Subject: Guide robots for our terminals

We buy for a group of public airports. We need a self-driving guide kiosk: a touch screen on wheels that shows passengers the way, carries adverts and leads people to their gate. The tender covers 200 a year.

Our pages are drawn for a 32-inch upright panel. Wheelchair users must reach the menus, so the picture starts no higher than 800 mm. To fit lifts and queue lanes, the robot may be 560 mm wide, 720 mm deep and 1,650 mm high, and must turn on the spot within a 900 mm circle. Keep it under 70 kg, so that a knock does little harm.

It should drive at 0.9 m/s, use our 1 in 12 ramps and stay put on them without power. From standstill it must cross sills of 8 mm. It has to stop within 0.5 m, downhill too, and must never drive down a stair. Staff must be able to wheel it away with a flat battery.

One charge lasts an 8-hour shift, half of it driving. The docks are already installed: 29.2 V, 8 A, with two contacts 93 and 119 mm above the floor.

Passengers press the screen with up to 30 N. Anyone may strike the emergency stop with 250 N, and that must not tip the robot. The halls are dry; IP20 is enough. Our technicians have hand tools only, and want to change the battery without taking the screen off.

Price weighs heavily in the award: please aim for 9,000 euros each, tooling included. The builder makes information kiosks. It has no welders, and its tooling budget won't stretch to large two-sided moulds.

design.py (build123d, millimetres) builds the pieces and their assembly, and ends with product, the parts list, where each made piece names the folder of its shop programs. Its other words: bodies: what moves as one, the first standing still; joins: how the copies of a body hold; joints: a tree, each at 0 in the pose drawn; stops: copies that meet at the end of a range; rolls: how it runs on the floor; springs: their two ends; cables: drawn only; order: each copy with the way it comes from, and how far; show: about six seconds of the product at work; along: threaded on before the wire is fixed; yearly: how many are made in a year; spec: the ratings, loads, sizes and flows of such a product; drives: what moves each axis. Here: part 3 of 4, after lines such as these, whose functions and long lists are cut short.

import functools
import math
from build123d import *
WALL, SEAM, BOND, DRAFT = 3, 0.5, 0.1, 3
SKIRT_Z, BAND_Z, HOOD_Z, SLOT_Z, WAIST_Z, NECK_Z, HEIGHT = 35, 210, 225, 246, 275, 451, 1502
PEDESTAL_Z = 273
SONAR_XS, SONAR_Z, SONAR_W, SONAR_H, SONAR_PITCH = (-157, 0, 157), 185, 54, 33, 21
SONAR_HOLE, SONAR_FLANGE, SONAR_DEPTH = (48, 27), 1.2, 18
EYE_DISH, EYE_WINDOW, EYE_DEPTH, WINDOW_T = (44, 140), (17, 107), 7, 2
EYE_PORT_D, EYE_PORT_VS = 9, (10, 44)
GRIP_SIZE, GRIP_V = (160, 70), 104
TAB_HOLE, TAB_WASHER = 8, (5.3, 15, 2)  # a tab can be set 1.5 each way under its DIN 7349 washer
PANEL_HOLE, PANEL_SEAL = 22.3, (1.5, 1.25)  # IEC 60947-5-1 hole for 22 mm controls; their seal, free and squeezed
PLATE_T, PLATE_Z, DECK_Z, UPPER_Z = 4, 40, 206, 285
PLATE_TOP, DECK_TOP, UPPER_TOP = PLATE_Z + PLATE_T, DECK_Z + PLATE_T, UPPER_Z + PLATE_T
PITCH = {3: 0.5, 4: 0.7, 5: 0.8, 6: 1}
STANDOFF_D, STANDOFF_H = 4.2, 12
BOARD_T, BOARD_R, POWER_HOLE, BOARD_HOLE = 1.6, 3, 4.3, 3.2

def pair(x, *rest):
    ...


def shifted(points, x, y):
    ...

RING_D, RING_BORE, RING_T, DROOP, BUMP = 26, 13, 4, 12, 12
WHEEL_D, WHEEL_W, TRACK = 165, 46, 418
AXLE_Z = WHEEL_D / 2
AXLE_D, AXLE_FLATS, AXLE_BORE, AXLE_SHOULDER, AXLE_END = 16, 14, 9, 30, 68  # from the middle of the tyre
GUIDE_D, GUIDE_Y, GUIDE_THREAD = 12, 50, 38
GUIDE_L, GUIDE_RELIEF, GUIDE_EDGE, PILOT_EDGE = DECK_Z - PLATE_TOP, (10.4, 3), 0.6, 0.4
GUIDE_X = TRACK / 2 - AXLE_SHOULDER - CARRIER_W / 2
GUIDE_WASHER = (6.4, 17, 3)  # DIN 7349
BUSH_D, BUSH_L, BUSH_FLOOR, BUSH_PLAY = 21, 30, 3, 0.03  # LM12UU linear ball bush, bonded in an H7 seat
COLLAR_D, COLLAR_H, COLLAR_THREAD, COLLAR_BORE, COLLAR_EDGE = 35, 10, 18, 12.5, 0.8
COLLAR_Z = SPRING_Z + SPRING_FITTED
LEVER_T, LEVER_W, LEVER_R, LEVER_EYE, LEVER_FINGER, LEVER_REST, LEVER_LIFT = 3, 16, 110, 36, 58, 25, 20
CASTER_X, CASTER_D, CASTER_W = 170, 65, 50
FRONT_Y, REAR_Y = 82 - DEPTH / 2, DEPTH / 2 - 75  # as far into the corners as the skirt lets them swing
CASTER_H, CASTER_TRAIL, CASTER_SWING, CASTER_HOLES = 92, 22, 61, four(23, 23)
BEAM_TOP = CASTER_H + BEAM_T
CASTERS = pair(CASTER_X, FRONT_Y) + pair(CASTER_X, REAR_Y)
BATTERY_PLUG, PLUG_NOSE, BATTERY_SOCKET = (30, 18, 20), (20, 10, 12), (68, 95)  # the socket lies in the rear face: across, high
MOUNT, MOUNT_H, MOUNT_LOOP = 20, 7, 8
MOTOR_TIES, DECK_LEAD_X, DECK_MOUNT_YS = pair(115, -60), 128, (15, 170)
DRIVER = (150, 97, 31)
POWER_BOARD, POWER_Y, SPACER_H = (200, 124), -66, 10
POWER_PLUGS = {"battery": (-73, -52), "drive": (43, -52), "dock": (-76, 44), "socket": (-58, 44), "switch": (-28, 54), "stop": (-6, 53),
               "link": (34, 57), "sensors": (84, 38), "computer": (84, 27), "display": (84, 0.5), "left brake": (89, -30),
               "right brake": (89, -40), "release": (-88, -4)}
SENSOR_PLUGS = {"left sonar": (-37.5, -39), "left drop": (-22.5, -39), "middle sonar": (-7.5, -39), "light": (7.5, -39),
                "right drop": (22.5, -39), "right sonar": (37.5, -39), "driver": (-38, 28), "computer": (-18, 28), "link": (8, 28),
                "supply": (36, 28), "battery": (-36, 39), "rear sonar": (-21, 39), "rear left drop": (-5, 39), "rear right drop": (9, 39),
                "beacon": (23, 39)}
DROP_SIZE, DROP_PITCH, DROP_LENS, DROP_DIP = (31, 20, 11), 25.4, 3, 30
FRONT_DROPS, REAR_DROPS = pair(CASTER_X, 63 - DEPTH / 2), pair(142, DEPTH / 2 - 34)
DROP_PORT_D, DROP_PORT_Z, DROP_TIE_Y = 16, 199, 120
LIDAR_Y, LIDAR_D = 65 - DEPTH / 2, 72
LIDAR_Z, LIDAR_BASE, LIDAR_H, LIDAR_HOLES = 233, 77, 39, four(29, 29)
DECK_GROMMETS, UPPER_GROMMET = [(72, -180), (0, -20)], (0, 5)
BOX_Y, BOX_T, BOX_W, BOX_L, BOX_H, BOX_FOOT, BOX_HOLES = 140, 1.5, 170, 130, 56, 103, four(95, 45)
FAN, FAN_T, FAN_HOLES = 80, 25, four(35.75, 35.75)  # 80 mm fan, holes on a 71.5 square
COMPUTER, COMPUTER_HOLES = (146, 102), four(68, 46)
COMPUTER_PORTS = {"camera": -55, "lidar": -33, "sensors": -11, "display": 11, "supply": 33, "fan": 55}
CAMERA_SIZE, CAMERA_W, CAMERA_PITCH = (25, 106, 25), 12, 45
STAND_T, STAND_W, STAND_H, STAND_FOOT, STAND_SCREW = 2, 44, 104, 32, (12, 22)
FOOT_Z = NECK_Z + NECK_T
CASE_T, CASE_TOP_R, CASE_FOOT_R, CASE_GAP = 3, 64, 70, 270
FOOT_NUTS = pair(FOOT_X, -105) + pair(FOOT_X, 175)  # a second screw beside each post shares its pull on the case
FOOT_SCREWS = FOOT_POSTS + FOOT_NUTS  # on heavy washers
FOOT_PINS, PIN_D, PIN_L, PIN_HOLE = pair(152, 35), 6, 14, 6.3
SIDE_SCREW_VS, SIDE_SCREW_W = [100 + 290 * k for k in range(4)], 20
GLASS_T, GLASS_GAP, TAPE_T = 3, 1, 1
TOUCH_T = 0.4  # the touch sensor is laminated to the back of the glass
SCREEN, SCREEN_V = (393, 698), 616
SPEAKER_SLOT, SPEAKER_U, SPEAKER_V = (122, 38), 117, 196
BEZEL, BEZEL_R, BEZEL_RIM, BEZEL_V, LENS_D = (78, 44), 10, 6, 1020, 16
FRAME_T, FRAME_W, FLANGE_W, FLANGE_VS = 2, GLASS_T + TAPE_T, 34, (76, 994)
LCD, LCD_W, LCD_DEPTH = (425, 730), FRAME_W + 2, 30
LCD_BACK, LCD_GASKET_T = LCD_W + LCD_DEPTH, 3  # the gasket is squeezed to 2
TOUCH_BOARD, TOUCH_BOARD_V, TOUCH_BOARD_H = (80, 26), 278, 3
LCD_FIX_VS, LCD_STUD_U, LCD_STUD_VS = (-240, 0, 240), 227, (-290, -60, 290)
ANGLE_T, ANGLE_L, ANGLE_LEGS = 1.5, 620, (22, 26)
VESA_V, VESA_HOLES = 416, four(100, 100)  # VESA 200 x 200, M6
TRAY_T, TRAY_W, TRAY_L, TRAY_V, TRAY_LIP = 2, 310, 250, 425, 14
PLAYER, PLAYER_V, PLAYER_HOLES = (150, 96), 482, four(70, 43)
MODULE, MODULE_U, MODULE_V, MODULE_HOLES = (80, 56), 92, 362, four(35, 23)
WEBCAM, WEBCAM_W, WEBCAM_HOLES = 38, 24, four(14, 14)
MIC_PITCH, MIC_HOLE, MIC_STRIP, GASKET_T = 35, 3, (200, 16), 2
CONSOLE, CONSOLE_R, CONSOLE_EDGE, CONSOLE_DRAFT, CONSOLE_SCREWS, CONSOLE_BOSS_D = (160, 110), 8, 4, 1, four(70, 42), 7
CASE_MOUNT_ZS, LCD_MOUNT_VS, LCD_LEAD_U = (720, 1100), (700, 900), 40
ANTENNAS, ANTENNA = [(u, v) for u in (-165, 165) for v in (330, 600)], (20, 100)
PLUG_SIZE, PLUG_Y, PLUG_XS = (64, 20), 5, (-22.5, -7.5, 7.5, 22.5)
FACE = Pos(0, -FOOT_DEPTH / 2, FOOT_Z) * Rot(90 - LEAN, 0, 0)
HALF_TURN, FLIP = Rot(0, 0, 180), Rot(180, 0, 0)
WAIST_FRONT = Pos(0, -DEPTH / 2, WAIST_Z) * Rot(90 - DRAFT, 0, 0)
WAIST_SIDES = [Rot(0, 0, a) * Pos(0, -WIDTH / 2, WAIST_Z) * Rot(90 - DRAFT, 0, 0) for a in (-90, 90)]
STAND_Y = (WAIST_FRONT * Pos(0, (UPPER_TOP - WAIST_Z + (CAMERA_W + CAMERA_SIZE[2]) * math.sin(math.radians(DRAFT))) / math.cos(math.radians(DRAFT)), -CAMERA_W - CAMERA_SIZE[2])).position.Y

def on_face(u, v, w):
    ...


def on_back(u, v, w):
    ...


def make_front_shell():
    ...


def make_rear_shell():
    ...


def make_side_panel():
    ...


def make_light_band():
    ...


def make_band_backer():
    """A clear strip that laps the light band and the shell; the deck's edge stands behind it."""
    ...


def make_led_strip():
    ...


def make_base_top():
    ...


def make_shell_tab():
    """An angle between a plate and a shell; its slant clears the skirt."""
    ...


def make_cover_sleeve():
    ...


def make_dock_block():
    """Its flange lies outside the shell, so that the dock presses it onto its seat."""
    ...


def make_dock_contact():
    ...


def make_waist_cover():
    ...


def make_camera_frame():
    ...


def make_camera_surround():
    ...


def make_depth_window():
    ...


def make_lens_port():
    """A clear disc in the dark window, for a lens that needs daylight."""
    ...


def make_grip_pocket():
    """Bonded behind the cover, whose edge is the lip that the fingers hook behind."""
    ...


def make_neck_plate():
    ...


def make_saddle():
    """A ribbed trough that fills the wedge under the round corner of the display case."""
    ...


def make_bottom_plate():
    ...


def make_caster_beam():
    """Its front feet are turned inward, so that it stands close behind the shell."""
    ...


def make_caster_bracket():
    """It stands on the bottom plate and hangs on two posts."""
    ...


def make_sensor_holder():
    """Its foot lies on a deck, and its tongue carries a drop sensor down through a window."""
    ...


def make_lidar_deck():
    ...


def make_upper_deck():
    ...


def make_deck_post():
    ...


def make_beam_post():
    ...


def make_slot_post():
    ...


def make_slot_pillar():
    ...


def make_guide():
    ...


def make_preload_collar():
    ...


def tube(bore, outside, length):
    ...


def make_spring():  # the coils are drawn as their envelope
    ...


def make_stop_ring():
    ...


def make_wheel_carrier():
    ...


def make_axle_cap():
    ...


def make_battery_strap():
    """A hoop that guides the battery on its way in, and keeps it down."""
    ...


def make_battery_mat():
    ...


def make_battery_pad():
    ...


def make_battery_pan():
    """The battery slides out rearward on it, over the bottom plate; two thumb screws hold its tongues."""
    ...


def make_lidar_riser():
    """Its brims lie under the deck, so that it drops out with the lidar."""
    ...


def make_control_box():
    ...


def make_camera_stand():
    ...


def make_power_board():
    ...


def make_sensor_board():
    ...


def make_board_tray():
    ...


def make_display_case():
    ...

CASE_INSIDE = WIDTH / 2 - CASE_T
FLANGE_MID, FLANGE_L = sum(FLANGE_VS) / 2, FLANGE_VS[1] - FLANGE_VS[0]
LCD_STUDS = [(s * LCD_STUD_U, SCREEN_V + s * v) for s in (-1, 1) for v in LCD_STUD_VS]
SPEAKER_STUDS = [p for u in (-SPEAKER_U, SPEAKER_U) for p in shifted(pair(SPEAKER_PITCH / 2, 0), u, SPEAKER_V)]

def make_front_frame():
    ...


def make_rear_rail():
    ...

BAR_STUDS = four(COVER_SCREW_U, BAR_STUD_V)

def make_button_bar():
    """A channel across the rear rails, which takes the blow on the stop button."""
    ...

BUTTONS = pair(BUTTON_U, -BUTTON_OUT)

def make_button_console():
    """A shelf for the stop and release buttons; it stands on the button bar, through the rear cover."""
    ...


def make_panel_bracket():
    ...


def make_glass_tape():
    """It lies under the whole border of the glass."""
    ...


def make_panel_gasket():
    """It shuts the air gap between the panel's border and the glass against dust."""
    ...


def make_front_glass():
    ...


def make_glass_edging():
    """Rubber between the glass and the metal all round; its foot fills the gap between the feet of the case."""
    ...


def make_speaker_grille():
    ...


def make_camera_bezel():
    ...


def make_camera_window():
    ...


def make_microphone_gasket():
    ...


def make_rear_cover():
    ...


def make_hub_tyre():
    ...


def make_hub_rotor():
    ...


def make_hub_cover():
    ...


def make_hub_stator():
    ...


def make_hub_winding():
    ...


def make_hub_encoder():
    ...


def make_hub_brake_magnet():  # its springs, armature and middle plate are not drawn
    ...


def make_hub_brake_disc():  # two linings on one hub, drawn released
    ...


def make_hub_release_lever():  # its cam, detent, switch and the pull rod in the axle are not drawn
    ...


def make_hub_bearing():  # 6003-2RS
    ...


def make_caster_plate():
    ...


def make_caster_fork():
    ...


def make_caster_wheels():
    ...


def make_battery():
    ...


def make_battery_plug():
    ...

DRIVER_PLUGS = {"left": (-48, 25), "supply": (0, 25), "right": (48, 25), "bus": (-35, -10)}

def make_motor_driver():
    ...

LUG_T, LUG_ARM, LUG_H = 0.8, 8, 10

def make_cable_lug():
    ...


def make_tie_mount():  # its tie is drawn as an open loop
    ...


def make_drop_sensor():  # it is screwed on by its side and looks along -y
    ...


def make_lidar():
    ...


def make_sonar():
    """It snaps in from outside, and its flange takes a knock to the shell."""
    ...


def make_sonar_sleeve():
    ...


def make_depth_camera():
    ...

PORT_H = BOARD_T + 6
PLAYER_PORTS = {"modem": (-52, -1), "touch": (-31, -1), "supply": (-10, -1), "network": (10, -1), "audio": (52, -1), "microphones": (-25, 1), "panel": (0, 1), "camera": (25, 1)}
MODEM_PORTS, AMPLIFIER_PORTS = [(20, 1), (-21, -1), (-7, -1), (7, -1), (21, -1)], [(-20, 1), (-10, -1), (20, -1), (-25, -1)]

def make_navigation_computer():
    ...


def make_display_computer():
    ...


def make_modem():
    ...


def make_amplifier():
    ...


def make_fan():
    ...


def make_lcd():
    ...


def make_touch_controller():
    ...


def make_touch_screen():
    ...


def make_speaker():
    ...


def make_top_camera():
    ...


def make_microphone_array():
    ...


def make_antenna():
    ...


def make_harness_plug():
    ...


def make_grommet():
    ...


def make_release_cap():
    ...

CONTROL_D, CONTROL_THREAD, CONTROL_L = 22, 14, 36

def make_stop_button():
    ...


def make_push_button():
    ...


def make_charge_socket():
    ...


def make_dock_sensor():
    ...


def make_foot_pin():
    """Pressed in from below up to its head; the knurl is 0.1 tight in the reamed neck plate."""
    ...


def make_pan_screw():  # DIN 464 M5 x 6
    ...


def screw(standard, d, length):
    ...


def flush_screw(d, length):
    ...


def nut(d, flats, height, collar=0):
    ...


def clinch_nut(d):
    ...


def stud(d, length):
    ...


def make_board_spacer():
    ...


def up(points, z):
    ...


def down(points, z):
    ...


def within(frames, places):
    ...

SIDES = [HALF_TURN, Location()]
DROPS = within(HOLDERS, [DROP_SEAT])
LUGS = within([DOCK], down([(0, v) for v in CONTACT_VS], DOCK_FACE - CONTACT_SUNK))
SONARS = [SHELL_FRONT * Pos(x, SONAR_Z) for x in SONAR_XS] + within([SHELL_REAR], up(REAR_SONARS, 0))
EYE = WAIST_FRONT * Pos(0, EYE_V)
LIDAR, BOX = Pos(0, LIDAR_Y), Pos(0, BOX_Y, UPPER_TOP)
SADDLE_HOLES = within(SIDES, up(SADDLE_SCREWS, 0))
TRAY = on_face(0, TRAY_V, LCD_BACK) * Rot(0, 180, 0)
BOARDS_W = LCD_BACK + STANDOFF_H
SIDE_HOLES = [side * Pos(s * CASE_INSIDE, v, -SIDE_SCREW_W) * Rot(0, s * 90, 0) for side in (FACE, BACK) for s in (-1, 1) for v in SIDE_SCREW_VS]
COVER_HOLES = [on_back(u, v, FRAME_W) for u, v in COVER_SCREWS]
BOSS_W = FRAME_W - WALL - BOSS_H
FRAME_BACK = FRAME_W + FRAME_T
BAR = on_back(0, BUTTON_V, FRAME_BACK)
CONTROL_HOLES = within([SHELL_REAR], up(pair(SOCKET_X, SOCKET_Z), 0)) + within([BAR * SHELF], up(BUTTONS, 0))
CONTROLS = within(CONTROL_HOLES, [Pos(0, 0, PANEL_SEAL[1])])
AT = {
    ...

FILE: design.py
    "Charge socket": CONTROLS[:1], "Power switch": CONTROLS[1:2], "Stop button": CONTROLS[2:3], "Release button": CONTROLS[3:],
    "Panel seal": CONTROL_HOLES,
    "Panel nut": within(CONTROL_HOLES, [Pos(0, 0, -WALL) * FLIP]),
    # waist
    "Navigation computer": [Pos(0, BOX_Y, UPPER_Z + STANDOFF_H)],
    "Control box": [BOX],
    "Fan": [BOX * Pos(0, 0, BOX_H)],
    "Fan nut": within([BOX], down(FAN_HOLES, BOX_H - BOX_T)),
    "Fan screw": within([BOX], up(FAN_HOLES, BOX_H + FAN_T)),
    "Camera stand": [Pos(0, STAND_Y, UPPER_TOP)],

    "Depth camera": [EYE * Pos(0, 0, -CAMERA_W)],
    "Camera screw": within([EYE], down([(0, -CAMERA_PITCH / 2), (0, CAMERA_PITCH / 2)], -CAMERA_W - CAMERA_SIZE[2] - STAND_T)),
    "Waist cover": [Location()],
    "Camera frame": [WAIST_FRONT], "Camera surround": [WAIST_FRONT],
    "Depth window": [EYE * Pos(0, 0, -EYE_DEPTH)],
    "Lens port": [EYE * Pos(0, v, -EYE_DEPTH) for v in EYE_PORT_VS],
    "Grip pocket": within(WAIST_SIDES, [Pos(0, GRIP_V)]),
    "Neck plate": [Pos(0, 0, NECK_Z)],
    "Saddle": within(SIDES, [Pos(0, 0, FOOT_Z)]),
    "Saddle washer": within(SADDLE_HOLES, [Pos(0, 0, NECK_Z - WALL) * FLIP]),
    "Saddle screw": within(SADDLE_HOLES, [Pos(0, 0, NECK_Z - WALL - 0.8) * FLIP]),
    "Harness plug": [Pos(0, PLUG_Y, FOOT_Z)],
    "Foot pin": up(FOOT_PINS, NECK_Z),
    "Foot nut": down(FOOT_NUTS, NECK_Z),
    "Foot washer": up(FOOT_SCREWS, FOOT_Z + CASE_T),
    "Foot screw": up(FOOT_SCREWS, FOOT_Z + CASE_T + GUIDE_WASHER[2]),
    # display
    "VESA screw": [on_face(u, VESA_V + v, LCD_BACK + TRAY_T) * FLIP for u, v in VESA_HOLES],
    "Board tray": [TRAY],
    "Display computer": [on_face(0, PLAYER_V, BOARDS_W) * Rot(0, 180, 0)],
    "Modem": [on_face(MODULE_U, MODULE_V, BOARDS_W) * Rot(0, 180, 0)],
    "Amplifier": [on_face(-MODULE_U, MODULE_V, BOARDS_W) * Rot(0, 180, 0)],
    "Display case": [Location()],
    "Front frame": [on_face(0, 0, FRAME_W)],
    "Rear rail": within([on_back(0, FLANGE_MID, FRAME_W)], within(SIDES, [Pos(CASE_INSIDE, 0)])),
    "Side nut": within(SIDE_HOLES, [Pos(0, 0, -FRAME_T) * FLIP]),
    "Side screw": within(SIDE_HOLES, [Pos(0, 0, CASE_T)]),
    "Frame stud": [on_face(u, v, FRAME_W) * FLIP for u, v in LCD_STUDS + SPEAKER_STUDS] + within([BAR], down(BAR_STUDS, FRAME_T)),
    "Stud nut": [on_face(u, v, FRAME_BACK + ANGLE_T) * FLIP for u, v in LCD_STUDS] + [on_face(u, v, FRAME_BACK + 2) * FLIP for u, v in SPEAKER_STUDS]
    + within([BAR], down(BAR_STUDS, -FRAME_T)),
    "Button bar": [BAR], "Button console": [BAR],
    "Console screw": within([BAR], down(CONSOLE_SCREWS, -FRAME_T)),
    "LCD": [on_face(0, SCREEN_V, LCD_W)], "Touch screen": [on_face(0, SCREEN_V, GLASS_T)],
    "Panel gasket": [on_face(0, SCREEN_V, FRAME_W + LCD_GASKET_T)],
    "Touch controller": [on_face(0, TOUCH_BOARD_V, LCD_BACK) * Rot(0, 180, 0)],
    "Panel bracket": within([on_face(0, SCREEN_V, FRAME_BACK)], within(SIDES, [Pos(LCD[0] / 2, 0)])),
    "Panel screw": [on_face(s * (LCD[0] / 2 + ANGLE_T), SCREEN_V + v, SIDE_SCREW_W) * Rot(0, s * 90, 0) for s in (-1, 1) for v in LCD_FIX_VS],
    "Speaker": [on_face(u, v, FRAME_BACK) for u, v in pair(SPEAKER_U, SPEAKER_V)],
    "Speaker grille": [on_face(u, v, FRAME_W) for u, v in pair(SPEAKER_U, SPEAKER_V)],
    "Camera bezel": [on_face(0, BEZEL_V, FRAME_W)],
    "Camera window": [on_face(0, BEZEL_V, FRAME_W - 2)],
    "Top camera": [on_face(0, BEZEL_V, WEBCAM_W)],
    "Top camera screw": within([on_face(0, BEZEL_V, WEBCAM_W)], down(WEBCAM_HOLES, -BOARD_T)),
    "Glass tape": [on_face(0, 0, FRAME_W)],
    "Front glass": [FACE], "Glass edging": [FACE],
    "Microphone gasket": [Pos(0, 0, HEIGHT - CASE_T - GASKET_T)],
    "Microphone array": [Pos(0, 0, HEIGHT - CASE_T - GASKET_T)],
    "Rear cover": [on_back(0, 0, FRAME_W)],
    "Cover nut": within(COVER_HOLES, [Pos(0, 0, -FRAME_T) * FLIP]),
    "Cover screw": within(COVER_HOLES, [Pos(0, 0, WALL)]),
    "Antenna": [on_back(u, v, BOSS_W + WALL) for u, v in ANTENNAS],
    "Tie mount": down(MOTOR_TIES, DECK_Z) + up([(x, DROP_TIE_Y) for x, _ in REAR_DROPS], DECK_TOP) + down([(DECK_LEAD_X, y) for y in DECK_MOUNT_YS], DECK_Z)
    + [Pos(s * CASE_INSIDE, 0, z) * Rot(90, 0, 0) * Rot(0, -s * 90, 0) for s in (-1, 1) for z in CASE_MOUNT_ZS]
    + [on_face(u, v, LCD_BACK) * FLIP for u in (-LCD_LEAD_U, LCD_LEAD_U) for v in LCD_MOUNT_VS],
}
AT["Board screw"] = within(AT["Standoff"], [Pos(0, 0, STANDOFF_H + BOARD_T)])


def copies(name, shape):
    return [place * shape for place in AT[name]]


if __name__ == "__main__":
    assembly = Compound(children=[
        *copies("Bottom plate", make_bottom_plate()),  # Bottom plate
        *copies("Caster beam", make_caster_beam()),  # Caster beam
        *copies("Caster bracket", make_caster_bracket()),  # Caster bracket
        *copies("Beam nut", clinch_nut(5)),  # Beam nut
        *copies("Beam screw", screw("ISO7380", 5, 10)),  # Beam screw
        *copies("Caster plate", make_caster_plate()),  # Caster plate
        *copies("Caster fork", make_caster_fork()),  # Caster fork
        *copies("Caster wheels", make_caster_wheels()),  # Caster wheels
        *copies("Caster screw", screw("ISO7380", 6, 16)),  # Caster screw
        *copies("Caster nut", nut(6, 10, 5.2, 1.8)),  # Caster nut
        *copies("Guide", make_guide()),  # Guide
        *copies("Guide washer", tube(*GUIDE_WASHER)),  # Guide washer
        *copies("Guide screw", screw("ISO7380", 6, 16)),  # Guide screw
        *copies("Stop ring", make_stop_ring()),  # Stop ring
        *copies("Wheel carrier", make_wheel_carrier()),  # Wheel carrier
        *copies("Guide bush", tube(GUIDE_D + BUSH_PLAY, BUSH_D - BUSH_PLAY, BUSH_L)),  # Guide bush
        *copies("Axle cap", make_axle_cap()),  # Axle cap
        *copies("Cap screw", screw("ISO4762", 6, 25)),  # Cap screw
        *copies("Spring", make_spring()),  # Spring
        *copies("Preload collar", make_preload_collar()),  # Preload collar
        *copies("Collar nut", nut(12, 18, 6)),  # Collar nut
        *copies("Hub stator", make_hub_stator()),  # Hub stator
        *copies("Hub winding", make_hub_winding()),  # Hub winding
        *copies("Hub encoder", make_hub_encoder()),  # Hub encoder
        *copies("Hub rotor", make_hub_rotor()),  # Hub rotor
        *copies("Hub cover", make_hub_cover()),  # Hub cover
        *copies("Hub tyre", make_hub_tyre()),  # Hub tyre
        *copies("Hub brake magnet", make_hub_brake_magnet()),  # Hub brake magnet
        *copies("Hub brake disc", make_hub_brake_disc()),  # Hub brake disc
        *copies("Hub release lever", make_hub_release_lever()),  # Hub release lever
        *copies("Hub bearing", make_hub_bearing()),  # Hub bearing
        *copies("Deck post", make_deck_post()),  # Deck post
        *copies("Beam post", make_beam_post()),  # Beam post
        *copies("Slot post", make_slot_post()),  # Slot post
        *copies("Slot pillar", make_slot_pillar()),  # Slot pillar
        *copies("Post foot screw", screw("ISO7380", 6, 16)),  # Post foot screw
        *copies("Post top screw", screw("ISO7380", 6, 16)),  # Post top screw
        *copies("Pillar screw", screw("ISO7380", 4, 12)),  # Pillar screw
        *copies("Lidar deck", make_lidar_deck()),  # Lidar deck
        *copies("Upper deck", make_upper_deck()),  # Upper deck
        *copies("Grommet", make_grommet()),  # Grommet
        *copies("Deck nut", clinch_nut(4)),  # Deck nut
        *copies("Deck screw", screw("ISO7380", 4, 10)),  # Deck screw
        *copies("Battery pan", make_battery_pan()),  # Battery pan
        *copies("Pan screw", make_pan_screw()),  # Pan screw
        *copies("Battery mat", make_battery_mat()),  # Battery mat
        *copies("Battery pad", make_battery_pad()),  # Battery pad
        *copies("Battery", make_battery()),  # Battery
        *copies("Battery plug", make_battery_plug()),  # Battery plug
        *copies("Battery strap", make_battery_strap()),  # Battery strap
        *copies("Strap screw", screw("ISO7380", 4, 6)),  # Strap screw
        *copies("Unit nut", clinch_nut(4)),  # Unit nut
        *copies("Motor driver", make_motor_driver()),  # Motor driver
        *copies("Driver screw", screw("ISO4762", 4, 10)),  # Driver screw
        *copies("Board spacer", make_board_spacer()),  # Board spacer
        *copies("Power board", make_power_board()),  # Power board
        *copies("Power board screw", screw("ISO7380", 4, 8)),  # Power board screw
        *copies("Sensor holder", make_sensor_holder()),  # Sensor holder
        *copies("Holder nut", clinch_nut(3)),  # Holder nut
        *copies("Holder screw", screw("ISO7380", 3, 8)),  # Holder screw
        *copies("Drop sensor", make_drop_sensor()),  # Drop sensor
        *copies("Drop sensor screw", screw("ISO7045", 3, 14)),  # Drop sensor screw
        *copies("Sensor board", make_sensor_board()),  # Sensor board
        *copies("Standoff", tube(3, STANDOFF_D, STANDOFF_H)),  # Standoff
        *copies("Lidar riser", make_lidar_riser()),  # Lidar riser
        *copies("Lidar", make_lidar()),  # Lidar
        *copies("Lidar screw", screw("ISO7045", 3, 8)),  # Lidar screw
        *copies("Front shell", make_front_shell()),  # Front shell
        *copies("Rear shell", make_rear_shell()),  # Rear shell
        *copies("Side panel", make_side_panel()),  # Side panel
        *copies("Release cap", make_release_cap()),  # Release cap
        *copies("Base top", make_base_top()),  # Base top
        *copies("Light band", make_light_band()),  # Light band
        *copies("Band backer", make_band_backer()),  # Band backer
        *copies("LED strip", make_led_strip()),  # LED strip
        *copies("Shell tab", make_shell_tab()),  # Shell tab
        *copies("Tab nut", clinch_nut(5)),  # Tab nut
        *copies("Tab washer", tube(*TAB_WASHER)),  # Tab washer
        *copies("Lip screw", screw("ISO4762", 5, 10)),  # Lip screw
        *copies("Shell screw", screw("ISO7380", 5, 10)),  # Shell screw
        *copies("Flush nut", clinch_nut(4)),  # Flush nut
        *copies("Flush screw", flush_screw(4, 8)),  # Flush screw
        *copies("Cover sleeve", make_cover_sleeve()),  # Cover sleeve
        *copies("Sleeve screw", screw("ISO7380", 5, 50)),  # Sleeve screw
        *copies("Cover spacer", nut(4, 7, PEDESTAL_Z - WALL - DECK_TOP)),  # Cover spacer
        *copies("Sonar", make_sonar()),  # Sonar
        *copies("Sonar sleeve", make_sonar_sleeve()),  # Sonar sleeve
        *copies("Dock block", make_dock_block()),  # Dock block
        *copies("Dock contact", make_dock_contact()),  # Dock contact
        *copies("Contact screw", screw("ISO7380", 4, 10)),  # Contact screw
        *copies("Cable lug", make_cable_lug()),  # Cable lug
        *copies("Lug screw", screw("ISO7380", 4, 6)),  # Lug screw
        *copies("Dock sensor", make_dock_sensor()),  # Dock sensor
        *copies("Power switch", make_push_button()),  # Power switch
        *copies("Charge socket", make_charge_socket()),  # Charge socket
        *copies("Stop button", make_stop_button()),  # Stop button
        *copies("Release button", make_push_button()),  # Release button
        *copies("Panel seal", tube(CONTROL_D, 26, PANEL_SEAL[0])),  # Panel seal
        *copies("Panel nut", nut(CONTROL_D, 27, 5)),  # Panel nut
        *copies("Navigation computer", make_navigation_computer()),  # Navigation computer
        *copies("Control box", make_control_box()),  # Control box
        *copies("Fan", make_fan()),  # Fan
        *copies("Fan nut", clinch_nut(4)),  # Fan nut
        *copies("Fan screw", screw("ISO7380", 4, 30)),  # Fan screw
        *copies("Camera stand", make_camera_stand()),  # Camera stand
        *copies("Depth camera", make_depth_camera()),  # Depth camera
        *copies("Camera screw", screw("ISO7045", 3, 6)),  # Camera screw
        *copies("Waist cover", make_waist_cover()),  # Waist cover
        *copies("Camera frame", make_camera_frame()),  # Camera frame
        *copies("Camera surround", make_camera_surround()),  # Camera surround
        *copies("Depth window", make_depth_window()),  # Depth window
        *copies("Lens port", make_lens_port()),  # Lens port
        *copies("Grip pocket", make_grip_pocket()),  # Grip pocket
        *copies("Neck plate", make_neck_plate()),  # Neck plate
        *copies("Saddle", make_saddle()),  # Saddle
        *copies("Saddle washer", tube(4.3, 9, 0.8)),  # Saddle washer
        *copies("Saddle screw", screw("ISO7045", 3.5, 19)),  # Saddle screw
        *copies("Harness plug", make_harness_plug()),  # Harness plug
        *copies("Foot pin", make_foot_pin()),  # Foot pin
        *copies("Foot nut", clinch_nut(6)),  # Foot nut
        *copies("Foot washer", tube(*GUIDE_WASHER)),  # Foot washer
        *copies("Foot screw", screw("ISO7380", 6, 25)),  # Foot screw
        *copies("VESA screw", screw("ISO7380", 6, 12)),  # VESA screw
        *copies("Board tray", make_board_tray()),  # Board tray
        *copies("Display computer", make_display_computer()),  # Display computer
        *copies("Modem", make_modem()),  # Modem
        *copies("Amplifier", make_amplifier()),  # Amplifier
        *copies("Display case", make_display_case()),  # Display case
        *copies("Front frame", make_front_frame()),  # Front frame
        *copies("Rear rail", make_rear_rail()),  # Rear rail
        *copies("Side nut", clinch_nut(5)),  # Side nut
        *copies("Side screw", screw("ISO7045", 5, 10)),  # Side screw
        *copies("Frame stud", stud(4, 12)),  # Frame stud
        *copies("Stud nut", nut(4, 7, 3.2, 1.8)),  # Stud nut
        *copies("Button bar", make_button_bar()),  # Button bar
        *copies("Button console", make_button_console()),  # Button console
        *copies("Console screw", screw("ISO7045", 3.5, 13)),  # Console screw
        *copies("LCD", make_lcd()),  # LCD
        *copies("Touch screen", make_touch_screen()),  # Touch screen
        *copies("Touch controller", make_touch_controller()),  # Touch controller
        *copies("Panel gasket", make_panel_gasket()),  # Panel gasket
        *copies("Panel bracket", make_panel_bracket()),  # Panel bracket
        *copies("Panel screw", screw("ISO7380", 4, 8)),  # Panel screw
        *copies("Speaker", make_speaker()),  # Speaker
        *copies("Speaker grille", make_speaker_grille()),  # Speaker grille
        *copies("Camera bezel", make_camera_bezel()),  # Camera bezel
        *copies("Camera window", make_camera_window()),  # Camera window
        *copies("Top camera", make_top_camera()),  # Top camera
        *copies("Top camera screw", screw("ISO7045", 2.2, 6.5)),  # Top camera screw
        *copies("Glass tape", make_glass_tape()),  # Glass tape
        *copies("Front glass", make_front_glass()),  # Front glass
        *copies("Glass edging", make_glass_edging()),  # Glass edging
        *copies("Microphone gasket", make_microphone_gasket()),  # Microphone gasket
        *copies("Microphone array", make_microphone_array()),  # Microphone array
        *copies("Rear cover", make_rear_cover()),  # Rear cover
        *copies("Cover nut", clinch_nut(4)),  # Cover nut
        *copies("Cover screw", screw("ISO7380", 4, 10)),  # Cover screw
        *copies("Antenna", make_antenna()),  # Antenna
        *copies("Tie mount", make_tie_mount()),  # Tie mount
        *copies("Board screw", screw("ISO7045", 3, 6)),  # Board screw
    ])


# ================================================================ pieces
def every(name, first=1, last=None):
    return [f"{name}-{k}" for k in range(first, (last or len(AT[name])) + 1)]


def made(name, material, finish):
    return {name: {"folder": name.lower().replace(" ", "_"), "material": material, "finish": finish}}


def bought(name, what, finish, material, grams, threads=()):
    return {name: {"bought": what, "finish": finish, "material": material, "grams": grams, **({"threads": list(threads)} if threads else {})}}


def thread(d, start, end, male=False, pitch=None):
    return {"male": male, "d": d, "pitch": pitch or PITCH[d], "from": list(start), "to": list(end)}


GREY, WHITE, BLUE, BLACK = "#667a7b plastic", "#e4e5de plastic", "#72bddc plastic", "#15191b plastic"
WHITE_PAINT, DARK_PAINT, GLOSS, PCB = "#e4e5de paint", "#2a2f33 paint", "#0f2228 plastic", "#1c6b3c plastic"
STEEL, SHEET, ALUMINIUM, SOFT_ALUMINIUM = "mild steel S235", "steel DC01", "aluminium 6061-T6", "aluminium 5052-H32"
HUB = "6.5 inch brushless hub servo motor 24 V 160 W, 8 N m, with 1400-line encoder and twin-disc spring-applied brake 24 V 8 W, 6 N m, with hand release made to drawing"
CASTER = "twin-wheel swivel plate castor 65 mm, 60 kg"
PANEL = "32 inch open-frame LCD 12 V 30 W, backlight included"
TOUCH = "projected-capacitive touch panel: sensor laminated to a 3 mm toughened cover glass, cut to size"
SONAR = "snap-in ultrasonic range sensor pair RS485 12 V 0.2 W"
BARREL = [thread(CONTROL_D, (0, 0, 0), (0, 0, -CONTROL_THREAD), True, 1)]
LCD_THREADS = [thread(6, (u, v, -LCD_DEPTH), (u, v, 12 - LCD_DEPTH)) for u, v in shifted(VESA_HOLES, 0, VESA_V - SCREEN_V)]
LCD_THREADS += [thread(4, (s * LCD[0] / 2, v, LCD_W - SIDE_SCREW_W), (s * (LCD[0] / 2 - 9), v, LCD_W - SIDE_SCREW_W)) for s in (-1, 1) for v in LCD_FIX_VS]
STANDARD = {
    "Beam nut": "CLINCH M5", "Beam screw": "ISO7380 M5x10", "Caster screw": "ISO7380 M6x16", "Caster nut": "ISO7040 M6",
    "Guide screw": "ISO7380 M6x16", "Cap screw": "ISO4762 M6x25", "Collar nut": "ISO4035 M12x1",
    "Post foot screw": "ISO7380 M6x16", "Post top screw": "ISO7380 M6x16", "Pillar screw": "ISO7380 M4x12", "Deck nut": "CLINCH M4",
    "Deck screw": "ISO7380 M4x10", "Strap screw": "ISO7380 M4x6", "Driver screw": "ISO4762 M4x10", "Power board screw": "ISO7380 M4x8",
    "Drop sensor screw": "ISO7045 M3x14", "Standoff": "STANDOFF M3x12", "Board screw": "ISO7045 M3x6", "Lidar screw": "ISO7045 M3x8",
    "Unit nut": "CLINCH M4", "Holder nut": "CLINCH M3", "Holder screw": "ISO7380 M3x8", "Lug screw": "ISO7380 M4x6",
    "Tab nut": "CLINCH M5", "Lip screw": "ISO4762 M5x10", "Shell screw": "ISO7380 M5x10",
    "Flush nut": "CLINCH M4", "Flush screw": "ISO10642 M4x8", "Sleeve screw": "ISO7380 M5x50",
    "Contact screw": "ISO7380 M4x10", "Fan nut": "CLINCH M4", "Fan screw": "ISO7380 M4x30", "Camera screw": "ISO7045 M3x6",
    "Saddle washer": "ISO7089 M4", "Saddle screw": "TAPPING 3.5x19", "Console screw": "TAPPING 3.5x13",
    "Foot nut": "CLINCH M6", "Foot screw": "ISO7380 M6x25", "VESA screw": "ISO7380 M6x12", "Side nut": "CLINCH M5", "Side screw": "ISO7045 M5x10",
    "Frame stud": "STUD M4x12", "Stud nut": "ISO10511 M4", "Panel screw": "ISO7380 M4x8", "Top camera screw": "TAPPING 2.2x6.5",
    "Cover nut": "CLINCH M4", "Cover screw": "ISO7380 M4x10"}

PIECES = {
    **made("Front shell", "ABS", GREY), **made("Rear shell", "ABS", GREY), **made("Side panel", "ABS", GREY), **made("Base top", "ABS", GREY),
    **made("Waist cover", "ABS", WHITE), **made("Rear cover", "ABS", WHITE), **made("Light band", "acrylic", BLUE), **made("Band backer", "acrylic", "clear"),
    **made("Shell tab", SHEET, "zinc steel"), **made("Cover sleeve", ALUMINIUM, "aluminium"),
    **made("Dock block", "PA12", BLACK), **made("Dock contact", "brass C360", "nickel"),
    **made("Camera frame", "PA12", BLUE), **made("Camera surround", "PA12", GREY), **made("Depth window", "acrylic", GLOSS),
    **made("Lens port", "acrylic", "clear"), **made("Panel gasket", "foam", "black foam"),
    **made("Grip pocket", "ABS", WHITE), **made("Saddle", "ABS", WHITE), **made("Neck plate", ALUMINIUM, WHITE_PAINT),
    **made("Bottom plate", STEEL, DARK_PAINT), **made("Caster beam", STEEL, DARK_PAINT), **made("Caster bracket", "structural steel S355", DARK_PAINT),
    **made("Lidar deck", ALUMINIUM, "aluminium"), **made("Upper deck", ALUMINIUM, "black anodised aluminium"),
    **made("Deck post", ALUMINIUM, "aluminium"), **made("Beam post", ALUMINIUM, "aluminium"), **made("Slot post", ALUMINIUM, "aluminium"),
    **made("Slot pillar", ALUMINIUM, "black anodised aluminium"),
    **made("Guide", "hardened shaft steel", "steel"), **made("Preload collar", ALUMINIUM, "aluminium"),
    **made("Spring", "spring steel", "steel"), **made("Stop ring", "rubber NR", "black rubber"),
    **made("Wheel carrier", ALUMINIUM, "aluminium"), **made("Axle cap", ALUMINIUM, "aluminium"),
    **made("Battery strap", SHEET, "zinc steel"), **made("Battery mat", "foam", "black foam"), **made("Battery pad", "foam", "black foam"),
    **made("Battery pan", SOFT_ALUMINIUM, "aluminium"), **made("Sensor holder", SHEET, "zinc steel"),
    **made("Lidar riser", SOFT_ALUMINIUM, "aluminium"), **made("Control box", SOFT_ALUMINIUM, "aluminium"), **made("Camera stand", SOFT_ALUMINIUM, "aluminium"),
    **made("Power board", "FR4", PCB), **made("Sensor board", "FR4", PCB),
    **made("Board tray", SOFT_ALUMINIUM, "aluminium"),
    **made("Display case", SOFT_ALUMINIUM, WHITE_PAINT), **made("Front frame", SOFT_ALUMINIUM, DARK_PAINT), **made("Rear rail", SOFT_ALUMINIUM, "aluminium"),
    **made("Button bar", SOFT_ALUMINIUM, "aluminium"), **made("Button console", "ABS", WHITE),
    **made("Panel bracket", SOFT_ALUMINIUM, "aluminium"), **made("Glass tape", "foam", "black foam"), **made("Microphone gasket", "foam", "black foam"),
    **made("Speaker grille", "PA12", "#16292e plastic"), **made("Camera bezel", "PA12", BLUE), **made("Camera window", "acrylic", "#26363a plastic"),
    **bought("Hub stator", HUB, "steel", "steel", 1150), **bought("Hub winding", HUB, "copper", "copper", 450), **bought("Hub encoder", HUB, PCB, "FR4", 15),
    **bought("Hub rotor", HUB, DARK_PAINT, "steel", 800), **bought("Hub cover", HUB, DARK_PAINT, "aluminium", 150),
    **bought("Hub tyre", HUB, "black rubber", "TPU", 400), **bought("Hub bearing", HUB, "steel", "steel", 39),
    **bought("Hub brake magnet", HUB, "zinc steel", "steel", 220), **bought("Hub brake disc", HUB, "steel", "steel", 60),
    **bought("Hub release lever", HUB, "zinc steel", "steel", 70),
    **bought("Release cap", "blanking grommet for a 60 mm hole in 3 mm sheet", "#667a7b rubber", "rubber EPDM", 7),
    **bought("Caster plate", CASTER, "zinc steel", "steel", 150), **bought("Caster fork", CASTER, BLACK, "PA6", 50), **bought("Caster wheels", CASTER, "#1c2a36 plastic", "TPU", 140),
    **bought("Guide bush", "linear ball bush LM12UU 12 x 21 x 30", "steel", "steel", 40),
    **bought("Guide washer", "heavy washer DIN 7349 M6", "zinc steel", "steel", 5), **bought("Tab washer", "heavy washer DIN 7349 M5", "zinc steel", "steel", 2.4),
    **bought("Grommet", "open rubber grommet for a 50 mm hole in 4 mm plate", "black rubber", "rubber EPDM", 6),
    **bought("Battery", "LiFePO4 battery pack 25.6 V 45 Ah with protection board, thermistor and CAN charge gauge", "#2f6fd0 plastic", "ABS", 9600),
    **bought("Motor driver", "two-channel hub servo motor driver 24 V, 15 A rated and 30 A peak a channel, CAN", DARK_PAINT, "aluminium", 430),
    **bought("Battery plug", "keyed battery plug, 2 poles 30 A and 3 signal contacts", "#e0b020 plastic", "PA6", 20),
    **bought("Pan screw", "knurled thumb screw DIN 464 M5 x 6", "zinc steel", "steel", 15, [thread(5, (0, 0, 0), (0, 0, -6), True)]),
    **bought("Cable lug", "right-angle crimp ring terminal M4, 1.5 mm2", "nickel", "copper", 1),
    **bought("Tie mount", "self-adhesive cable tie mount 20 x 20 with its tie", BLACK, "PA6", 1),
    **bought("Board spacer", "hex spacer M4 x 10, male-female", "brass", "brass", 3, [thread(4, (0, 0, SPACER_H), (0, 0, 2)), thread(4, (0, 0, 0), (0, 0, -PLATE_T), True)]),
    **bought("Cover spacer", "hex spacer M4 x 60, tapped through", "brass", "brass", 15, [thread(4, (0, 0, 0), (0, 0, PEDESTAL_Z - WALL - DECK_TOP))]),
    **bought("Drop sensor", "infrared laser time-of-flight floor sensor, 3 degree beam, 50 to 2000 mm, window output, 12 V 0.3 W", BLACK, "ABS", 10),
    **bought("Lidar", "2D lidar scanner 905 nm 25 m, Ethernet, 12 V 2.5 W", "#0b0f12 plastic", "PC", 190, [thread(3, (x, y, 0), (x, y, 7)) for x, y in LIDAR_HOLES]),
    **bought("Sonar", SONAR, GREY, "ABS", 25), **bought("Sonar sleeve", SONAR, "#22302f rubber", "silicone", 1),
    **bought("LED strip", "flexible sleeved LED strip 12 V 5 W", "#a8dcf5 plastic", "TPU", 20),
    **bought("Dock sensor", "infrared dock beacon receiver 12 V 0.1 W", GLOSS, "PC", 5),
    **bought("Power switch", "latching push switch 22 mm 30 V 10 A", "steel", "steel", 35, BARREL),
    **bought("Release button", "momentary push switch 22 mm 24 V 2 A", "#e0b020 plastic", "PA6", 20, BARREL),
    **bought("Stop button", "emergency stop switch 22 mm, twist release, 2 NC contacts 24 V 2 A", "#c0281e plastic", "PA6", 40, BARREL),
    **bought("Charge socket", "keyed panel socket 22 mm, 2 poles, 30 V 10 A", "steel", "zinc", 30, BARREL),
    **bought("Panel seal", "flat rubber sealing washer 22 x 26 x 1.5", "black rubber", "rubber NBR", 0.3),
    **bought("Panel nut", "panel nut M22 x 1", BLACK, "PA6", 2, [thread(CONTROL_D, (0, 0, 0), (0, 0, 5), pitch=1)]),
    **bought("Navigation computer", "single-board computer with heat sink 12 V 20 W", PCB, "FR4", 380),
    **bought("Fan", "fan 80 mm 12 V 1.5 W", BLACK, "PBT-GF30", 80),
    **bought("Depth camera", "USB depth camera 79 x 63 degrees 5 V 2.5 W", DARK_PAINT, "aluminium", 110,
             [thread(3, (0, v, -CAMERA_SIZE[2]), (0, v, 6 - CAMERA_SIZE[2])) for v in (-CAMERA_PITCH / 2, CAMERA_PITCH / 2)]),
    **bought("Harness plug", "snap-in keyed panel connector, 4 modules, 10 A", BLACK, "PA6", 40),
    **bought("Foot pin", "headed pilot pin 6 x 14, knurled to press in", "steel", "steel", 3), **bought("Foot washer", "heavy washer DIN 7349 M6", "zinc steel", "steel", 5),
    **bought("Display computer", "media computer board, 4 cores, 4 GB, with heat sink 12 V 10 W", PCB, "FR4", 180),
    **bought("Modem", "5G modem board USB 5 V 4 W", PCB, "FR4", 60),
    **bought("Amplifier", "class D stereo amplifier board 12 V, 2 x 10 W", PCB, "FR4", 50),
    **bought("LCD", PANEL, DARK_PAINT, "steel", 4600, LCD_THREADS),
    **bought("Front glass", TOUCH, "clear", "glass", 3640), **bought("Touch screen", TOUCH, "#3f9fd0 plastic", "glass", 275),
    **bought("Touch controller", "USB ten-point touch controller for 3 mm cover glass, on an adhesive pad, 5 V 0.5 W", PCB, "FR4", 12),
    **bought("Glass edging", "self-adhesive rubber edging for 3 mm glass, cut to size", "black rubber", "rubber EPDM", 25),
    **bought("Speaker", "boxed speaker 4 ohm 10 W", BLACK, "ABS", 190),
    **bought("Top camera", "USB board camera 38 x 38 with M12 lens 5 V 1 W", "#0b0f12 plastic", "FR4", 20),
    **bought("Microphone array", "linear array of six microphones USB 5 V 0.5 W", PCB, "FR4", 12),
    **bought("Antenna", "self-adhesive 5G film antenna", BLACK, "PET", 3),
    **{name: {"bought": size} for name, size in STANDARD.items()},
}
PIECES["Guide"]["threads"] = [thread(GUIDE_D, (0, 0, GUIDE_L), (0, 0, GUIDE_L - GUIDE_THREAD), True, 1)]
PIECES["Preload collar"]["threads"] = [thread(GUIDE_D, (0, 0, COLLAR_H), (0, 0, COLLAR_H - COLLAR_THREAD), pitch=1)]


# ================================================================ joins
def joined(kind, names, *hosts):
    """Each of the copies to its host; the hosts share them evenly, in order."""
    return [[name, hosts[k * len(hosts) // len(names)], kind] for k, name in enumerate(names)]


# The rear shell and the side panels come off by their flush screws alone; their tabs stay on the chassis, and are set to them in their wide holes.
# The front shell shows no screws: its five tabs are bonded in a jig, and the wide holes take up what the forming leaves.
FRONT_BONDED = every("Shell tab", 1, 3) + every("Shell tab", 10, 11)
SCREWED_TABS = every("Shell tab", 4, 9) + every("Shell tab", 12)
RAIL_STUDS = [[f"Frame stud-{k + side}" for k in (11, 13)] for side in (0, 1)]
# Screws in the running gear, the posts and the display's feet go in with medium thread locker, which is not drawn
JOINS = [
    # retaining compound, which cures with the guide in both bushes
    *joined("glue", every("Guide bush"), *every("Wheel carrier")),
    # nuts, studs, pins and standoffs are self-clinching: their shanks are swaged into the sheet
    *joined("press", every("Beam nut", 1, 4) + every("Unit nut"), "Caster beam-1"), *joined("press", every("Beam nut", 5), *every("Caster bracket")),
    *joined("press", every("Deck nut", 1, 4) + every("Standoff", 1, 4) + every("Holder nut", 5), "Lidar deck-1"),
    *joined("press", every("Deck nut", 5) + every("Standoff", 5, 8) + every("Holder nut", 1, 4), "Upper deck-1"),
    *joined("press", every("Standoff", 9), "Board tray-1"), *joined("press", every("Foot nut") + every("Foot pin"), "Neck plate-1"),
    *joined("press", every("Fan nut"), "Control box-1"), *joined("press", every("Side nut", 1, 8) + every("Frame stud", 1, 10), "Front frame-1"),
    *joined("press", every("Side nut", 9), *every("Rear rail")), *joined("press", every("Cover nut"), *every("Rear rail")),
    *joined("press", RAIL_STUDS[0] + RAIL_STUDS[1], *every("Rear rail")),
    *joined("press", every("Tab nut"), *every("Shell tab")), *joined("press", every("Flush nut"), *SCREWED_TABS),
    # structural acrylic adhesive
    *joined("glue", FRONT_BONDED + every("Light band") + every("Band backer"), "Front shell-1"), ["Light band-1", "Band backer-1", "glue"],
    ["Dock block-1", "Rear shell-1", "glue"], *joined("glue", every("Camera frame") + every("Grip pocket"), "Waist cover-1"),
    ["Camera surround-1", "Camera frame-1", "glue"], *joined("glue", every("Speaker grille") + every("Camera bezel"), "Front frame-1"),
    *joined("glue", every("Stop ring", 1, 4), "Bottom plate-1"), *joined("glue", every("Stop ring", 5), *every("Wheel carrier")),
    # clear silicone, which peels off when a unit is changed; the LED strip faces the band, and the depth window passes infrared
    ["Dock sensor-1", "Dock block-1", "glue"], ["LED strip-1", "Band backer-1", "glue"],
    ["Depth window-1", "Camera surround-1", "glue"], *joined("glue", every("Lens port"), "Depth window-1"), ["Camera window-1", "Camera bezel-1", "glue"],
    # optically clear adhesive over the whole screen, laid by the touch panel's maker
    ["Touch screen-1", "Front glass-1", "glue"],
    # self-adhesive
    ["Glass tape-1", "Front frame-1", "glue"], ["Front glass-1", "Glass tape-1", "glue"], ["Glass edging-1", "Front glass-1", "glue"],
    ["Microphone gasket-1", "Display case-1", "glue"], ["Microphone array-1", "Microphone gasket-1", "glue"],
    *joined("glue", every("Antenna"), "Rear cover-1"), *joined("glue", every("Battery mat") + every("Battery pad"), "Battery pan-1"),
    *joined("glue", every("Battery mat"), "Battery-1"), *joined("glue", every("Tie mount", 1, 6), "Lidar deck-1"),
    *joined("glue", every("Tie mount", 7, 10), "Display case-1"), *joined("glue", every("Tie mount", 11) + ["Panel gasket-1", "Touch controller-1"], "LCD-1"),
    ["Harness plug-1", "Neck plate-1", "snap"], *joined("snap", every("Sonar"), "Front shell-1", "Rear shell-1"),
    ["Battery plug-1", "Battery-1", "press"],
]

# ================================================================ motion
BODIES, JOINTS, STOPS, SPRINGS, DRIVES, ROLLERS = {"body": []}, [], [], [], [], []

for k, (side, x) in enumerate((("left", -1), ("right", 1)), 1):
    carrier, wheel, slide = f"{side} carrier", f"{side} wheel", f"{side} suspension"
    BODIES[carrier] = [f"{name}-{k}" for name in ("Wheel carrier", "Axle cap", "Hub stator", "Hub winding", "Hub encoder", "Hub brake magnet")]
    BODIES[carrier] += every("Guide bush", 4 * k - 3, 4 * k) + every("Cap screw", 4 * k - 3, 4 * k) + every("Stop ring", 2 * k + 3, 2 * k + 4)
    BODIES[wheel] = [f"{name}-{k}" for name in ("Hub rotor", "Hub cover", "Hub tyre", "Hub brake disc")] + every("Hub bearing", 2 * k - 1, 2 * k)
    JOINTS += [{"name": slide, "type": "slide", "on": "body", "moves": carrier, "at": [x * GUIDE_X, 0, AXLE_Z], "axis": [0, 0, 1], "range": [-DROOP, BUMP]},
               {"name": wheel, "type": "hinge", "on": carrier, "moves": wheel, "at": [x * TRACK / 2, 0, AXLE_Z], "axis": [1, 0, 0]}]
    lever = f"{side} hand release"
    BODIES[lever] = [f"Hub release lever-{k}"]
    JOINTS.append({"name": lever, "type": "hinge", "on": carrier, "moves": lever, "at": list(AT["Hub release lever"][k - 1].position), "axis": [x, 0, 0],
                   "range": [0, LEVER_LIFT], "holds_by": [f"Hub release lever-{k}", f"Hub stator-{k}"]})
    STOPS += [{"joint": slide, "at": -DROOP, "between": [f"Wheel carrier-{k}", f"Stop ring-{2 * k}"]},
              {"joint": slide, "at": BUMP, "between": [f"Stop ring-{2 * k + 4}", f"Preload collar-{2 * k}"]}]
    for n in (2 * k - 1, 2 * k):
        seat = AT["Spring"][n - 1].position
        SPRINGS.append({"copy": f"Spring-{n}", "from": [carrier, list(seat)], "to": ["body", [seat.X, seat.Y, COLLAR_Z]]})
    DRIVES.append({"joint": wheel, "by": [f"Hub stator-{k}", f"Hub rotor-{k}"], "rated": 8, "peak": 15, "speed": 700, "brake": True})
    ROLLERS.append([wheel, f"Hub tyre-{k}"])
CORNERS = ("front left", "front right", "rear left", "rear right")
for k, (corner, (x, y)) in enumerate(zip(CORNERS, CASTERS), 1):
    fork, wheels = f"{corner} swivel", f"{corner} caster"
    BODIES[fork], BODIES[wheels] = [f"Caster fork-{k}"], [f"Caster wheels-{k}"]
    JOINTS += [{"name": fork, "type": "hinge", "on": "body", "moves": fork, "at": [x, y, CASTER_H - 11], "axis": [0, 0, 1]},
               {"name": wheels, "type": "hinge", "on": fork, "moves": wheels, "at": [x, y + CASTER_TRAIL, CASTER_D / 2], "axis": [1, 0, 0]}]
    ROLLERS.append([wheels, f"Caster wheels-{k}"])


def steer(angle):
    return {f"{corner} swivel": angle for corner in CORNERS}


SHOW = [{"light": True, "seconds": 0.5},
        {"move": {"roll": 700}, "seconds": 2},
        {"move": {"left suspension": BUMP, "right suspension": BUMP}, "seconds": 0.4},
        {"move": {"left suspension": 0, "right suspension": 0}, "seconds": 0.4},
        {"move": steer(180), "seconds": 0.7},
        {"move": {"roll": 0}, "seconds": 2.5}]


# ================================================================ cables
def lead(d, finish, *corners):
    """A cable through these corners, bent at 3.5 diameters."""
    p = [Vector(c.position if isinstance(c, Location) else c) for c in corners]
    through = [(p[0], (p[1] - p[0]).normalized())]
    for a, b, c in zip(p, p[1:], p[2:]):
        before, after = (b - a).normalized(), (c - b).normalized()
        run = max(3.5 * d * math.tan(math.radians(before.get_angle(after)) / 2), 2)
        through += [(b - before * run, before), (b + after * run, after)]
    through.append((p[-1], (p[-1] - p[-2]).normalized()))
    return {"d": d, "finish": finish, "through": [["body", [round(v, 1) for v in at], [round(v, 3) for v in way]] for at, way in through]}


def plug_in(x, y, mouth, height):
    """Straight out of an upright plug, to the height at which the cable runs on."""
    return [(x, y, mouth), (x, y, height)]


def power(name, height, pole=0):
    x, y = POWER_PLUGS[name]
    return plug_in(*(AT["Power board"][0] * Pos(x + pole, y, BOARD_T + 3)).position, height)


def sensor(name, height):
    """Down out of a plug of the sensor board."""
    mouth = (AT["Sensor board"][0] * Pos(*SENSOR_PLUGS[name], BOARD_T + 3)).position
    return plug_in(*mouth, height)


def driver(name, height, pole=0):
    x, y = DRIVER_PLUGS[name]
    return plug_in(x + pole, y + FRONT_Y, BEAM_TOP + DRIVER[2] + 9, height)[::-1]


def upright(x, y, start, end):
    return [(x, y, start), (x, y, end)]


def port(name, place, size, spot, run):
    """Out of a socket at the edge of a bought board."""
    x, side = spot
    return [AT[name][place] * Pos(x, side * (size[1] / 2 + r), PORT_H) for r in (0, run)]


def computer(name):
    return port("Navigation computer", 0, COMPUTER, (COMPUTER_PORTS[name], -1), 35)[::-1]


def player(name, run):
    return port("Display computer", 0, PLAYER, PLAYER_PORTS[name], run)


def behind(place, depth, run):
    """Straight into the back of a unit."""
    return [place * Pos(0, 0, -depth - run), place * Pos(0, 0, -depth)]


def waist_plug(k, side, row=0):
    return [(PLUG_XS[k], PLUG_Y + row, FOOT_Z + side * z) for z in (18, 60)][::side]


def lug(k, run):
    return [LUGS[k] * Pos(LUG_ARM, 0, LUG_H + z) for z in (0, run)]


def battery_plug(pole, height):
    return plug_in(*(AT["Battery plug"][0] * Pos(pole, -BATTERY_PLUG[2] / 2, BATTERY_PLUG[1] / 2)).position, height)


def sonar(k, run, pole=0):
    return behind(SONARS[k] * Pos(pole, 0), SONAR_DEPTH, run)


def sonar_lead(side, k, height):
    mouth, (x, y, z) = sensor(f"{side} sonar", height)
    back, socket = sonar(k, 22)
    return lead(3, THIN, mouth, (x, y, z), (x, y - 24, z), (SONAR_XS[k], back.position.Y, z), back, socket)


def drop_lead(k, run):
    """Into the back of a drop sensor."""
    return [DROPS[k] * Pos(0, DROP_SIZE[1] - DROP_LENS + r, DROP_SIZE[2] / 2) for r in (run, 0)]


def rear_drop_lead(k):
    """Along the top of the lidar deck, through a tie mount."""
    return [AT["Tie mount"][k + 2] * Pos(0, y, MOUNT_H) for y in (-25, 25)] + drop_lead(k + 2, 12)


def tied(first, aside=0, higher=0):
    """A straight run through a tie mount and the next one."""
    a, b = [(mount * Pos(aside, 0, MOUNT_H + higher)).position for mount in AT["Tie mount"][first - 1:first + 1]]
    run = (b - a).normalized() * 25
    return [a - run, b + run]


def through_decks(x, y, low, high):
    """Up through the middle grommets of both decks."""
    return upright(x, DECK_GROMMETS[1][1] + y, low, DECK_TOP + 20) + upright(x, UPPER_GROMMET[1] + y, UPPER_Z - 18, high)


def to_button(k):
    return [BAR * Pos(BUTTONS[k][0], -10, -45), *behind(CONTROLS[k + 2], CONTROL_L, 18)]


def motor_lead(side, k):
    """The lead leaves the axle and rises in a free loop to its tie under the deck."""
    (lane, y), high = MOTOR_TIES[k], DECK_Z - MOUNT_H
    cable = lead(7, RUBBER, (lane, y + MOUNT / 2, high), (lane, y - MOUNT, high), *driver(side, 166))
    x, axle = math.copysign(1, lane), TRACK / 2 - AXLE_END
    cable["through"][:0] = [[f"{side} carrier", [x * (axle + AXLE_BORE), 0, AXLE_Z], [-x, 0, 0]], [f"{side} carrier", [x * axle, 0, AXLE_Z], [-x, 0, 0]],
                            [f"{side} carrier", [lane, 0, AXLE_Z + 25], [0, 0, 1]]]
    return cable


RUBBER, RED, YELLOW, NETWORK, THIN = "black rubber", "#c0281e plastic", "#e0b020 plastic", "#2f6fd0 plastic", "#8a8f92 plastic"
BAY_Z = UPPER_Z + STANDOFF_H + PORT_H
# the touch sensor's flat tail passes between tape and gasket, and round the panel's lower edge
TAIL_V, TAIL_W = SCREEN_V - LCD[1] / 2 - 0.7, LCD_BACK + TOUCH_BOARD_H - 1
TOUCH_TAIL = [(SCREEN_V - SCREEN[1] / 2, GLASS_T + TOUCH_T), (SCREEN_V - SCREEN[1] / 2 - 4, FRAME_W), (TAIL_V, FRAME_W), (TAIL_V, TAIL_W), (TOUCH_BOARD_V - TOUCH_BOARD[1] / 2, TAIL_W)]

# Rails
#   25.6 V, main fuse F1 30 A: battery -> power board. It feeds the rails below. The battery's gauge and thermistor report by CAN.
#   25.6 V drive, 24 A peak: relays K1 and K2 in series -> motor driver -> both hub motors (18 A phase peak each; their leads also carry
#       encoder, Hall, brake and lever switch cores). K1 and the precharge relay K4 close first and charge the driver through 22 ohm and
#       fuse F6 0.4 A; then K2 closes and K4 opens. If the rail is not up in 0.5 s, all open again.
#   25.6 V stop circuit, 0.8 A: fuse F4 2 A -> the switches of both hand releases -> stop button. One NC contact feeds K1 and the brakes, the
#       other returns K2, K4 and the brake relay K3, so that either isolates the drives and drops the brakes, and a crushed lead blows the fuse.
#       The sensor board reads both contacts and the drive rail, tries each relay alone at the start (a welded one shows), and holds them open
#       after a stop until it is confirmed on the screen. A live charger on the socket, or a lifted hand release, holds them open too.
#   25.6 V brakes, 2 x 0.36 A: K3 -> both spring-applied brakes. They give 145 N against 55 N on a 5 degree ramp, where one alone holds,
#       and stop it at 2.3 m/s2 on the level and 1.42 going down. With the drives off, the release button feeds them from the battery
#       (fuse F5 2 A) for as long as it is held, even when switched off.
#   25.6 V switched, 5.5 A: fuse F3 10 A -> low-battery cut-off -> power switch -> the three converters and the stop circuit.
#       The cut-off opens at 22.6 V, ahead of the pack's protection, which keeps a reserve for the release button; it closes at 24.9 V.
#   12 V base, 3 A: converter U2 -> navigation computer (fan, lidar, depth camera) and sensor board
#       (six sonars, four drop sensors, dock sensor, LED strip; CAN to motor driver and battery, USB to the computer, link to the power board).
#       Each of its RS485, CAN and USB plugs has a TVS array.
#   12 V display, 4 A: converter U3 -> waist plug -> display computer (panel, touch controller, top camera, microphones, modem), 46 W together.
#   12 V sound, 2 A: converter U4 -> waist plug -> amplifier (speakers), 23 W.
#   Charge, 29.2 V 8 A: dock contacts or charge socket (each is read by the sensor board) -> blocking diodes -> fuses F2 10 A and F1 -> battery.
# From the pack's 1152 Wh: 89 W for both 12 V rails, 21 W for brakes and relays, 3 W of sound on average, and 14 W more while it rolls.
# Leads end in keyed plugs, of which none fits a socket of another voltage, or on the terminals of controls and dock contacts; the plugs are not drawn
CABLES = [
    lead(7, RED, *battery_plug(-4, 182), (114, 278, 182), (114, 5, 182), *power("battery", 182)[::-1]),
    lead(3, THIN, *battery_plug(9, 167), (104, 278, 167), (104, -30, 167), (120, -155, 128), *sensor("battery", 128)[::-1]),
    lead(7, RED, *power("drive", 176), *driver("supply", 176)),
    motor_lead("left", 0), motor_lead("right", 1),
    lead(2.5, RED, *power("left brake", 150), (-70, -80, 160), *driver("left", 150, 10)),
    lead(2.5, RED, *power("right brake", 160), (-10, -100, 162), *driver("right", 150, -10)),
    lead(3, RED, *lug(1, 14), (122, 290, 128), (126, -40, 128), *power("dock", 118, 2.5)[::-1]),
    lead(3, RUBBER, *lug(0, 14), (118, 290, 100), (130, 60, 122), (130, -45, 122), *power("dock", 108, -2.5)[::-1]),
    lead(6, RED, *behind(CONTROLS[0], CONTROL_L, 315)[::-1], *power("socket", 135)[::-1]),
    lead(5, RED, *behind(CONTROLS[1], CONTROL_L, 340)[::-1], *power("switch", 130)[::-1]),
    lead(4, YELLOW, *power("stop", 150), *through_decks(14, -7, 150, 340), *waist_plug(3, -1)),
    lead(4, YELLOW, *waist_plug(3, 1), *tied(9), *to_button(0)),
    lead(3, THIN, *power("release", 105), *through_decks(-13, -9, 105, 340), *waist_plug(0, -1)),
    lead(3, THIN, *waist_plug(0, 1), *tied(7), *to_button(1)),
    lead(4, RED, *power("sensors", 95), (-40, -150, 95), (80, -171, 100), *sensor("supply", 112)[::-1]),
    lead(5, THIN, *power("link", 112), (100, -188, 120), *sensor("link", 120)[::-1]),
    lead(5, RED, *power("computer", 118), (-20, -12, 118), *through_decks(11, 9, 118, BAY_Z), *computer("supply")),
    lead(6, RED, *power("display", 135), *through_decks(1, -12, 135, 340), *waist_plug(2, -1)),
    lead(5, RED, *waist_plug(2, 1, -4), *player("supply", 150)[::-1]),
    lead(4, RED, *waist_plug(2, 1, 4), (-20, 5, 600), *port("Amplifier", 0, MODULE, AMPLIFIER_PORTS[3], 30)[::-1]),
    lead(5, NETWORK, *computer("display")[::-1], (COMPUTER_PORTS["display"], BOX_Y - 86, 370), *waist_plug(1, -1)),
    lead(5, NETWORK, *waist_plug(1, 1), *player("network", 150)[::-1]),
    lead(5, NETWORK, *[(0, LIDAR_Y + LIDAR_BASE / 2 + y, LIDAR_Z + 4.5) for y in (0, 36)], (-30, -140, 258), (-45, 5, 258), *upright(-10, 15, 258, BAY_Z), *computer("lidar")),
    lead(4, RUBBER, *sensor("computer", 143), (150, -190, 143), *upright(84, -180, 143, 252), (40, 20, 252), *upright(0, 19, 252, BAY_Z), *computer("sensors")),
    lead(4, RUBBER, *behind(AT["Depth camera"][0], CAMERA_SIZE[2] + 6, 110)[::-1], (-40, -20, 330), *computer("camera")),
    lead(2.5, RED, *[(25, BOX_Y - FAN / 2 - y, UPPER_TOP + BOX_H + 12) for y in (0, 46)], *computer("fan")),
    lead(3, THIN, *sensor("driver", 172), (190, -222, 178), (-10, -226, 178), *driver("bus", 170)),
    sonar_lead("left", 0, 151), sonar_lead("middle", 1, 157), sonar_lead("right", 2, 163),
    lead(3, THIN, *sensor("left drop", 116), (120, -160, 116), (40, -60, 160), *through_decks(-4, 0, 168, 314), (-50, 5, 306), *drop_lead(0, 22)),
    lead(3, THIN, *sensor("right drop", 132), (115, -205, 132), (30, -60, 174), *through_decks(4, 0, 174, 314), (50, 5, 306), *drop_lead(1, 22)),
    lead(3, RED, *sensor("light", 180), (125, -205, 182), *upright(80, -193, 184, 232), (110, -230, 232), (190, -261, BAND_Z + 7), (225.5, -291.5, BAND_Z + 7)),
    lead(3, THIN, *sensor("beacon", 176), *tied(5, -2, -1), (126, 262, 172), (108, 296, 163), (25, 294, 160), *behind(AT["Dock sensor"][0], 18, 16)),
    lead(3, THIN, *sensor("rear sonar", 160), (150, -152, 160), *tied(5, 1.5, 1), (150, 245, 115), *sonar(3, 22, 0)),
    lead(3, THIN, *sonar(3, 18, 12)[::-1], (105, 302, 115), (88, 304, 185), *sonar(4, 18, -10)),
    lead(3, THIN, *sonar(4, 14, 10)[::-1], (-60, 290, 185), (-100, 290, 115), *sonar(5, 14, -10)),
    lead(3, THIN, *sensor("rear left drop", 152), *upright(64, -172, 152, 228), (-60, -70, 217), *rear_drop_lead(0)),
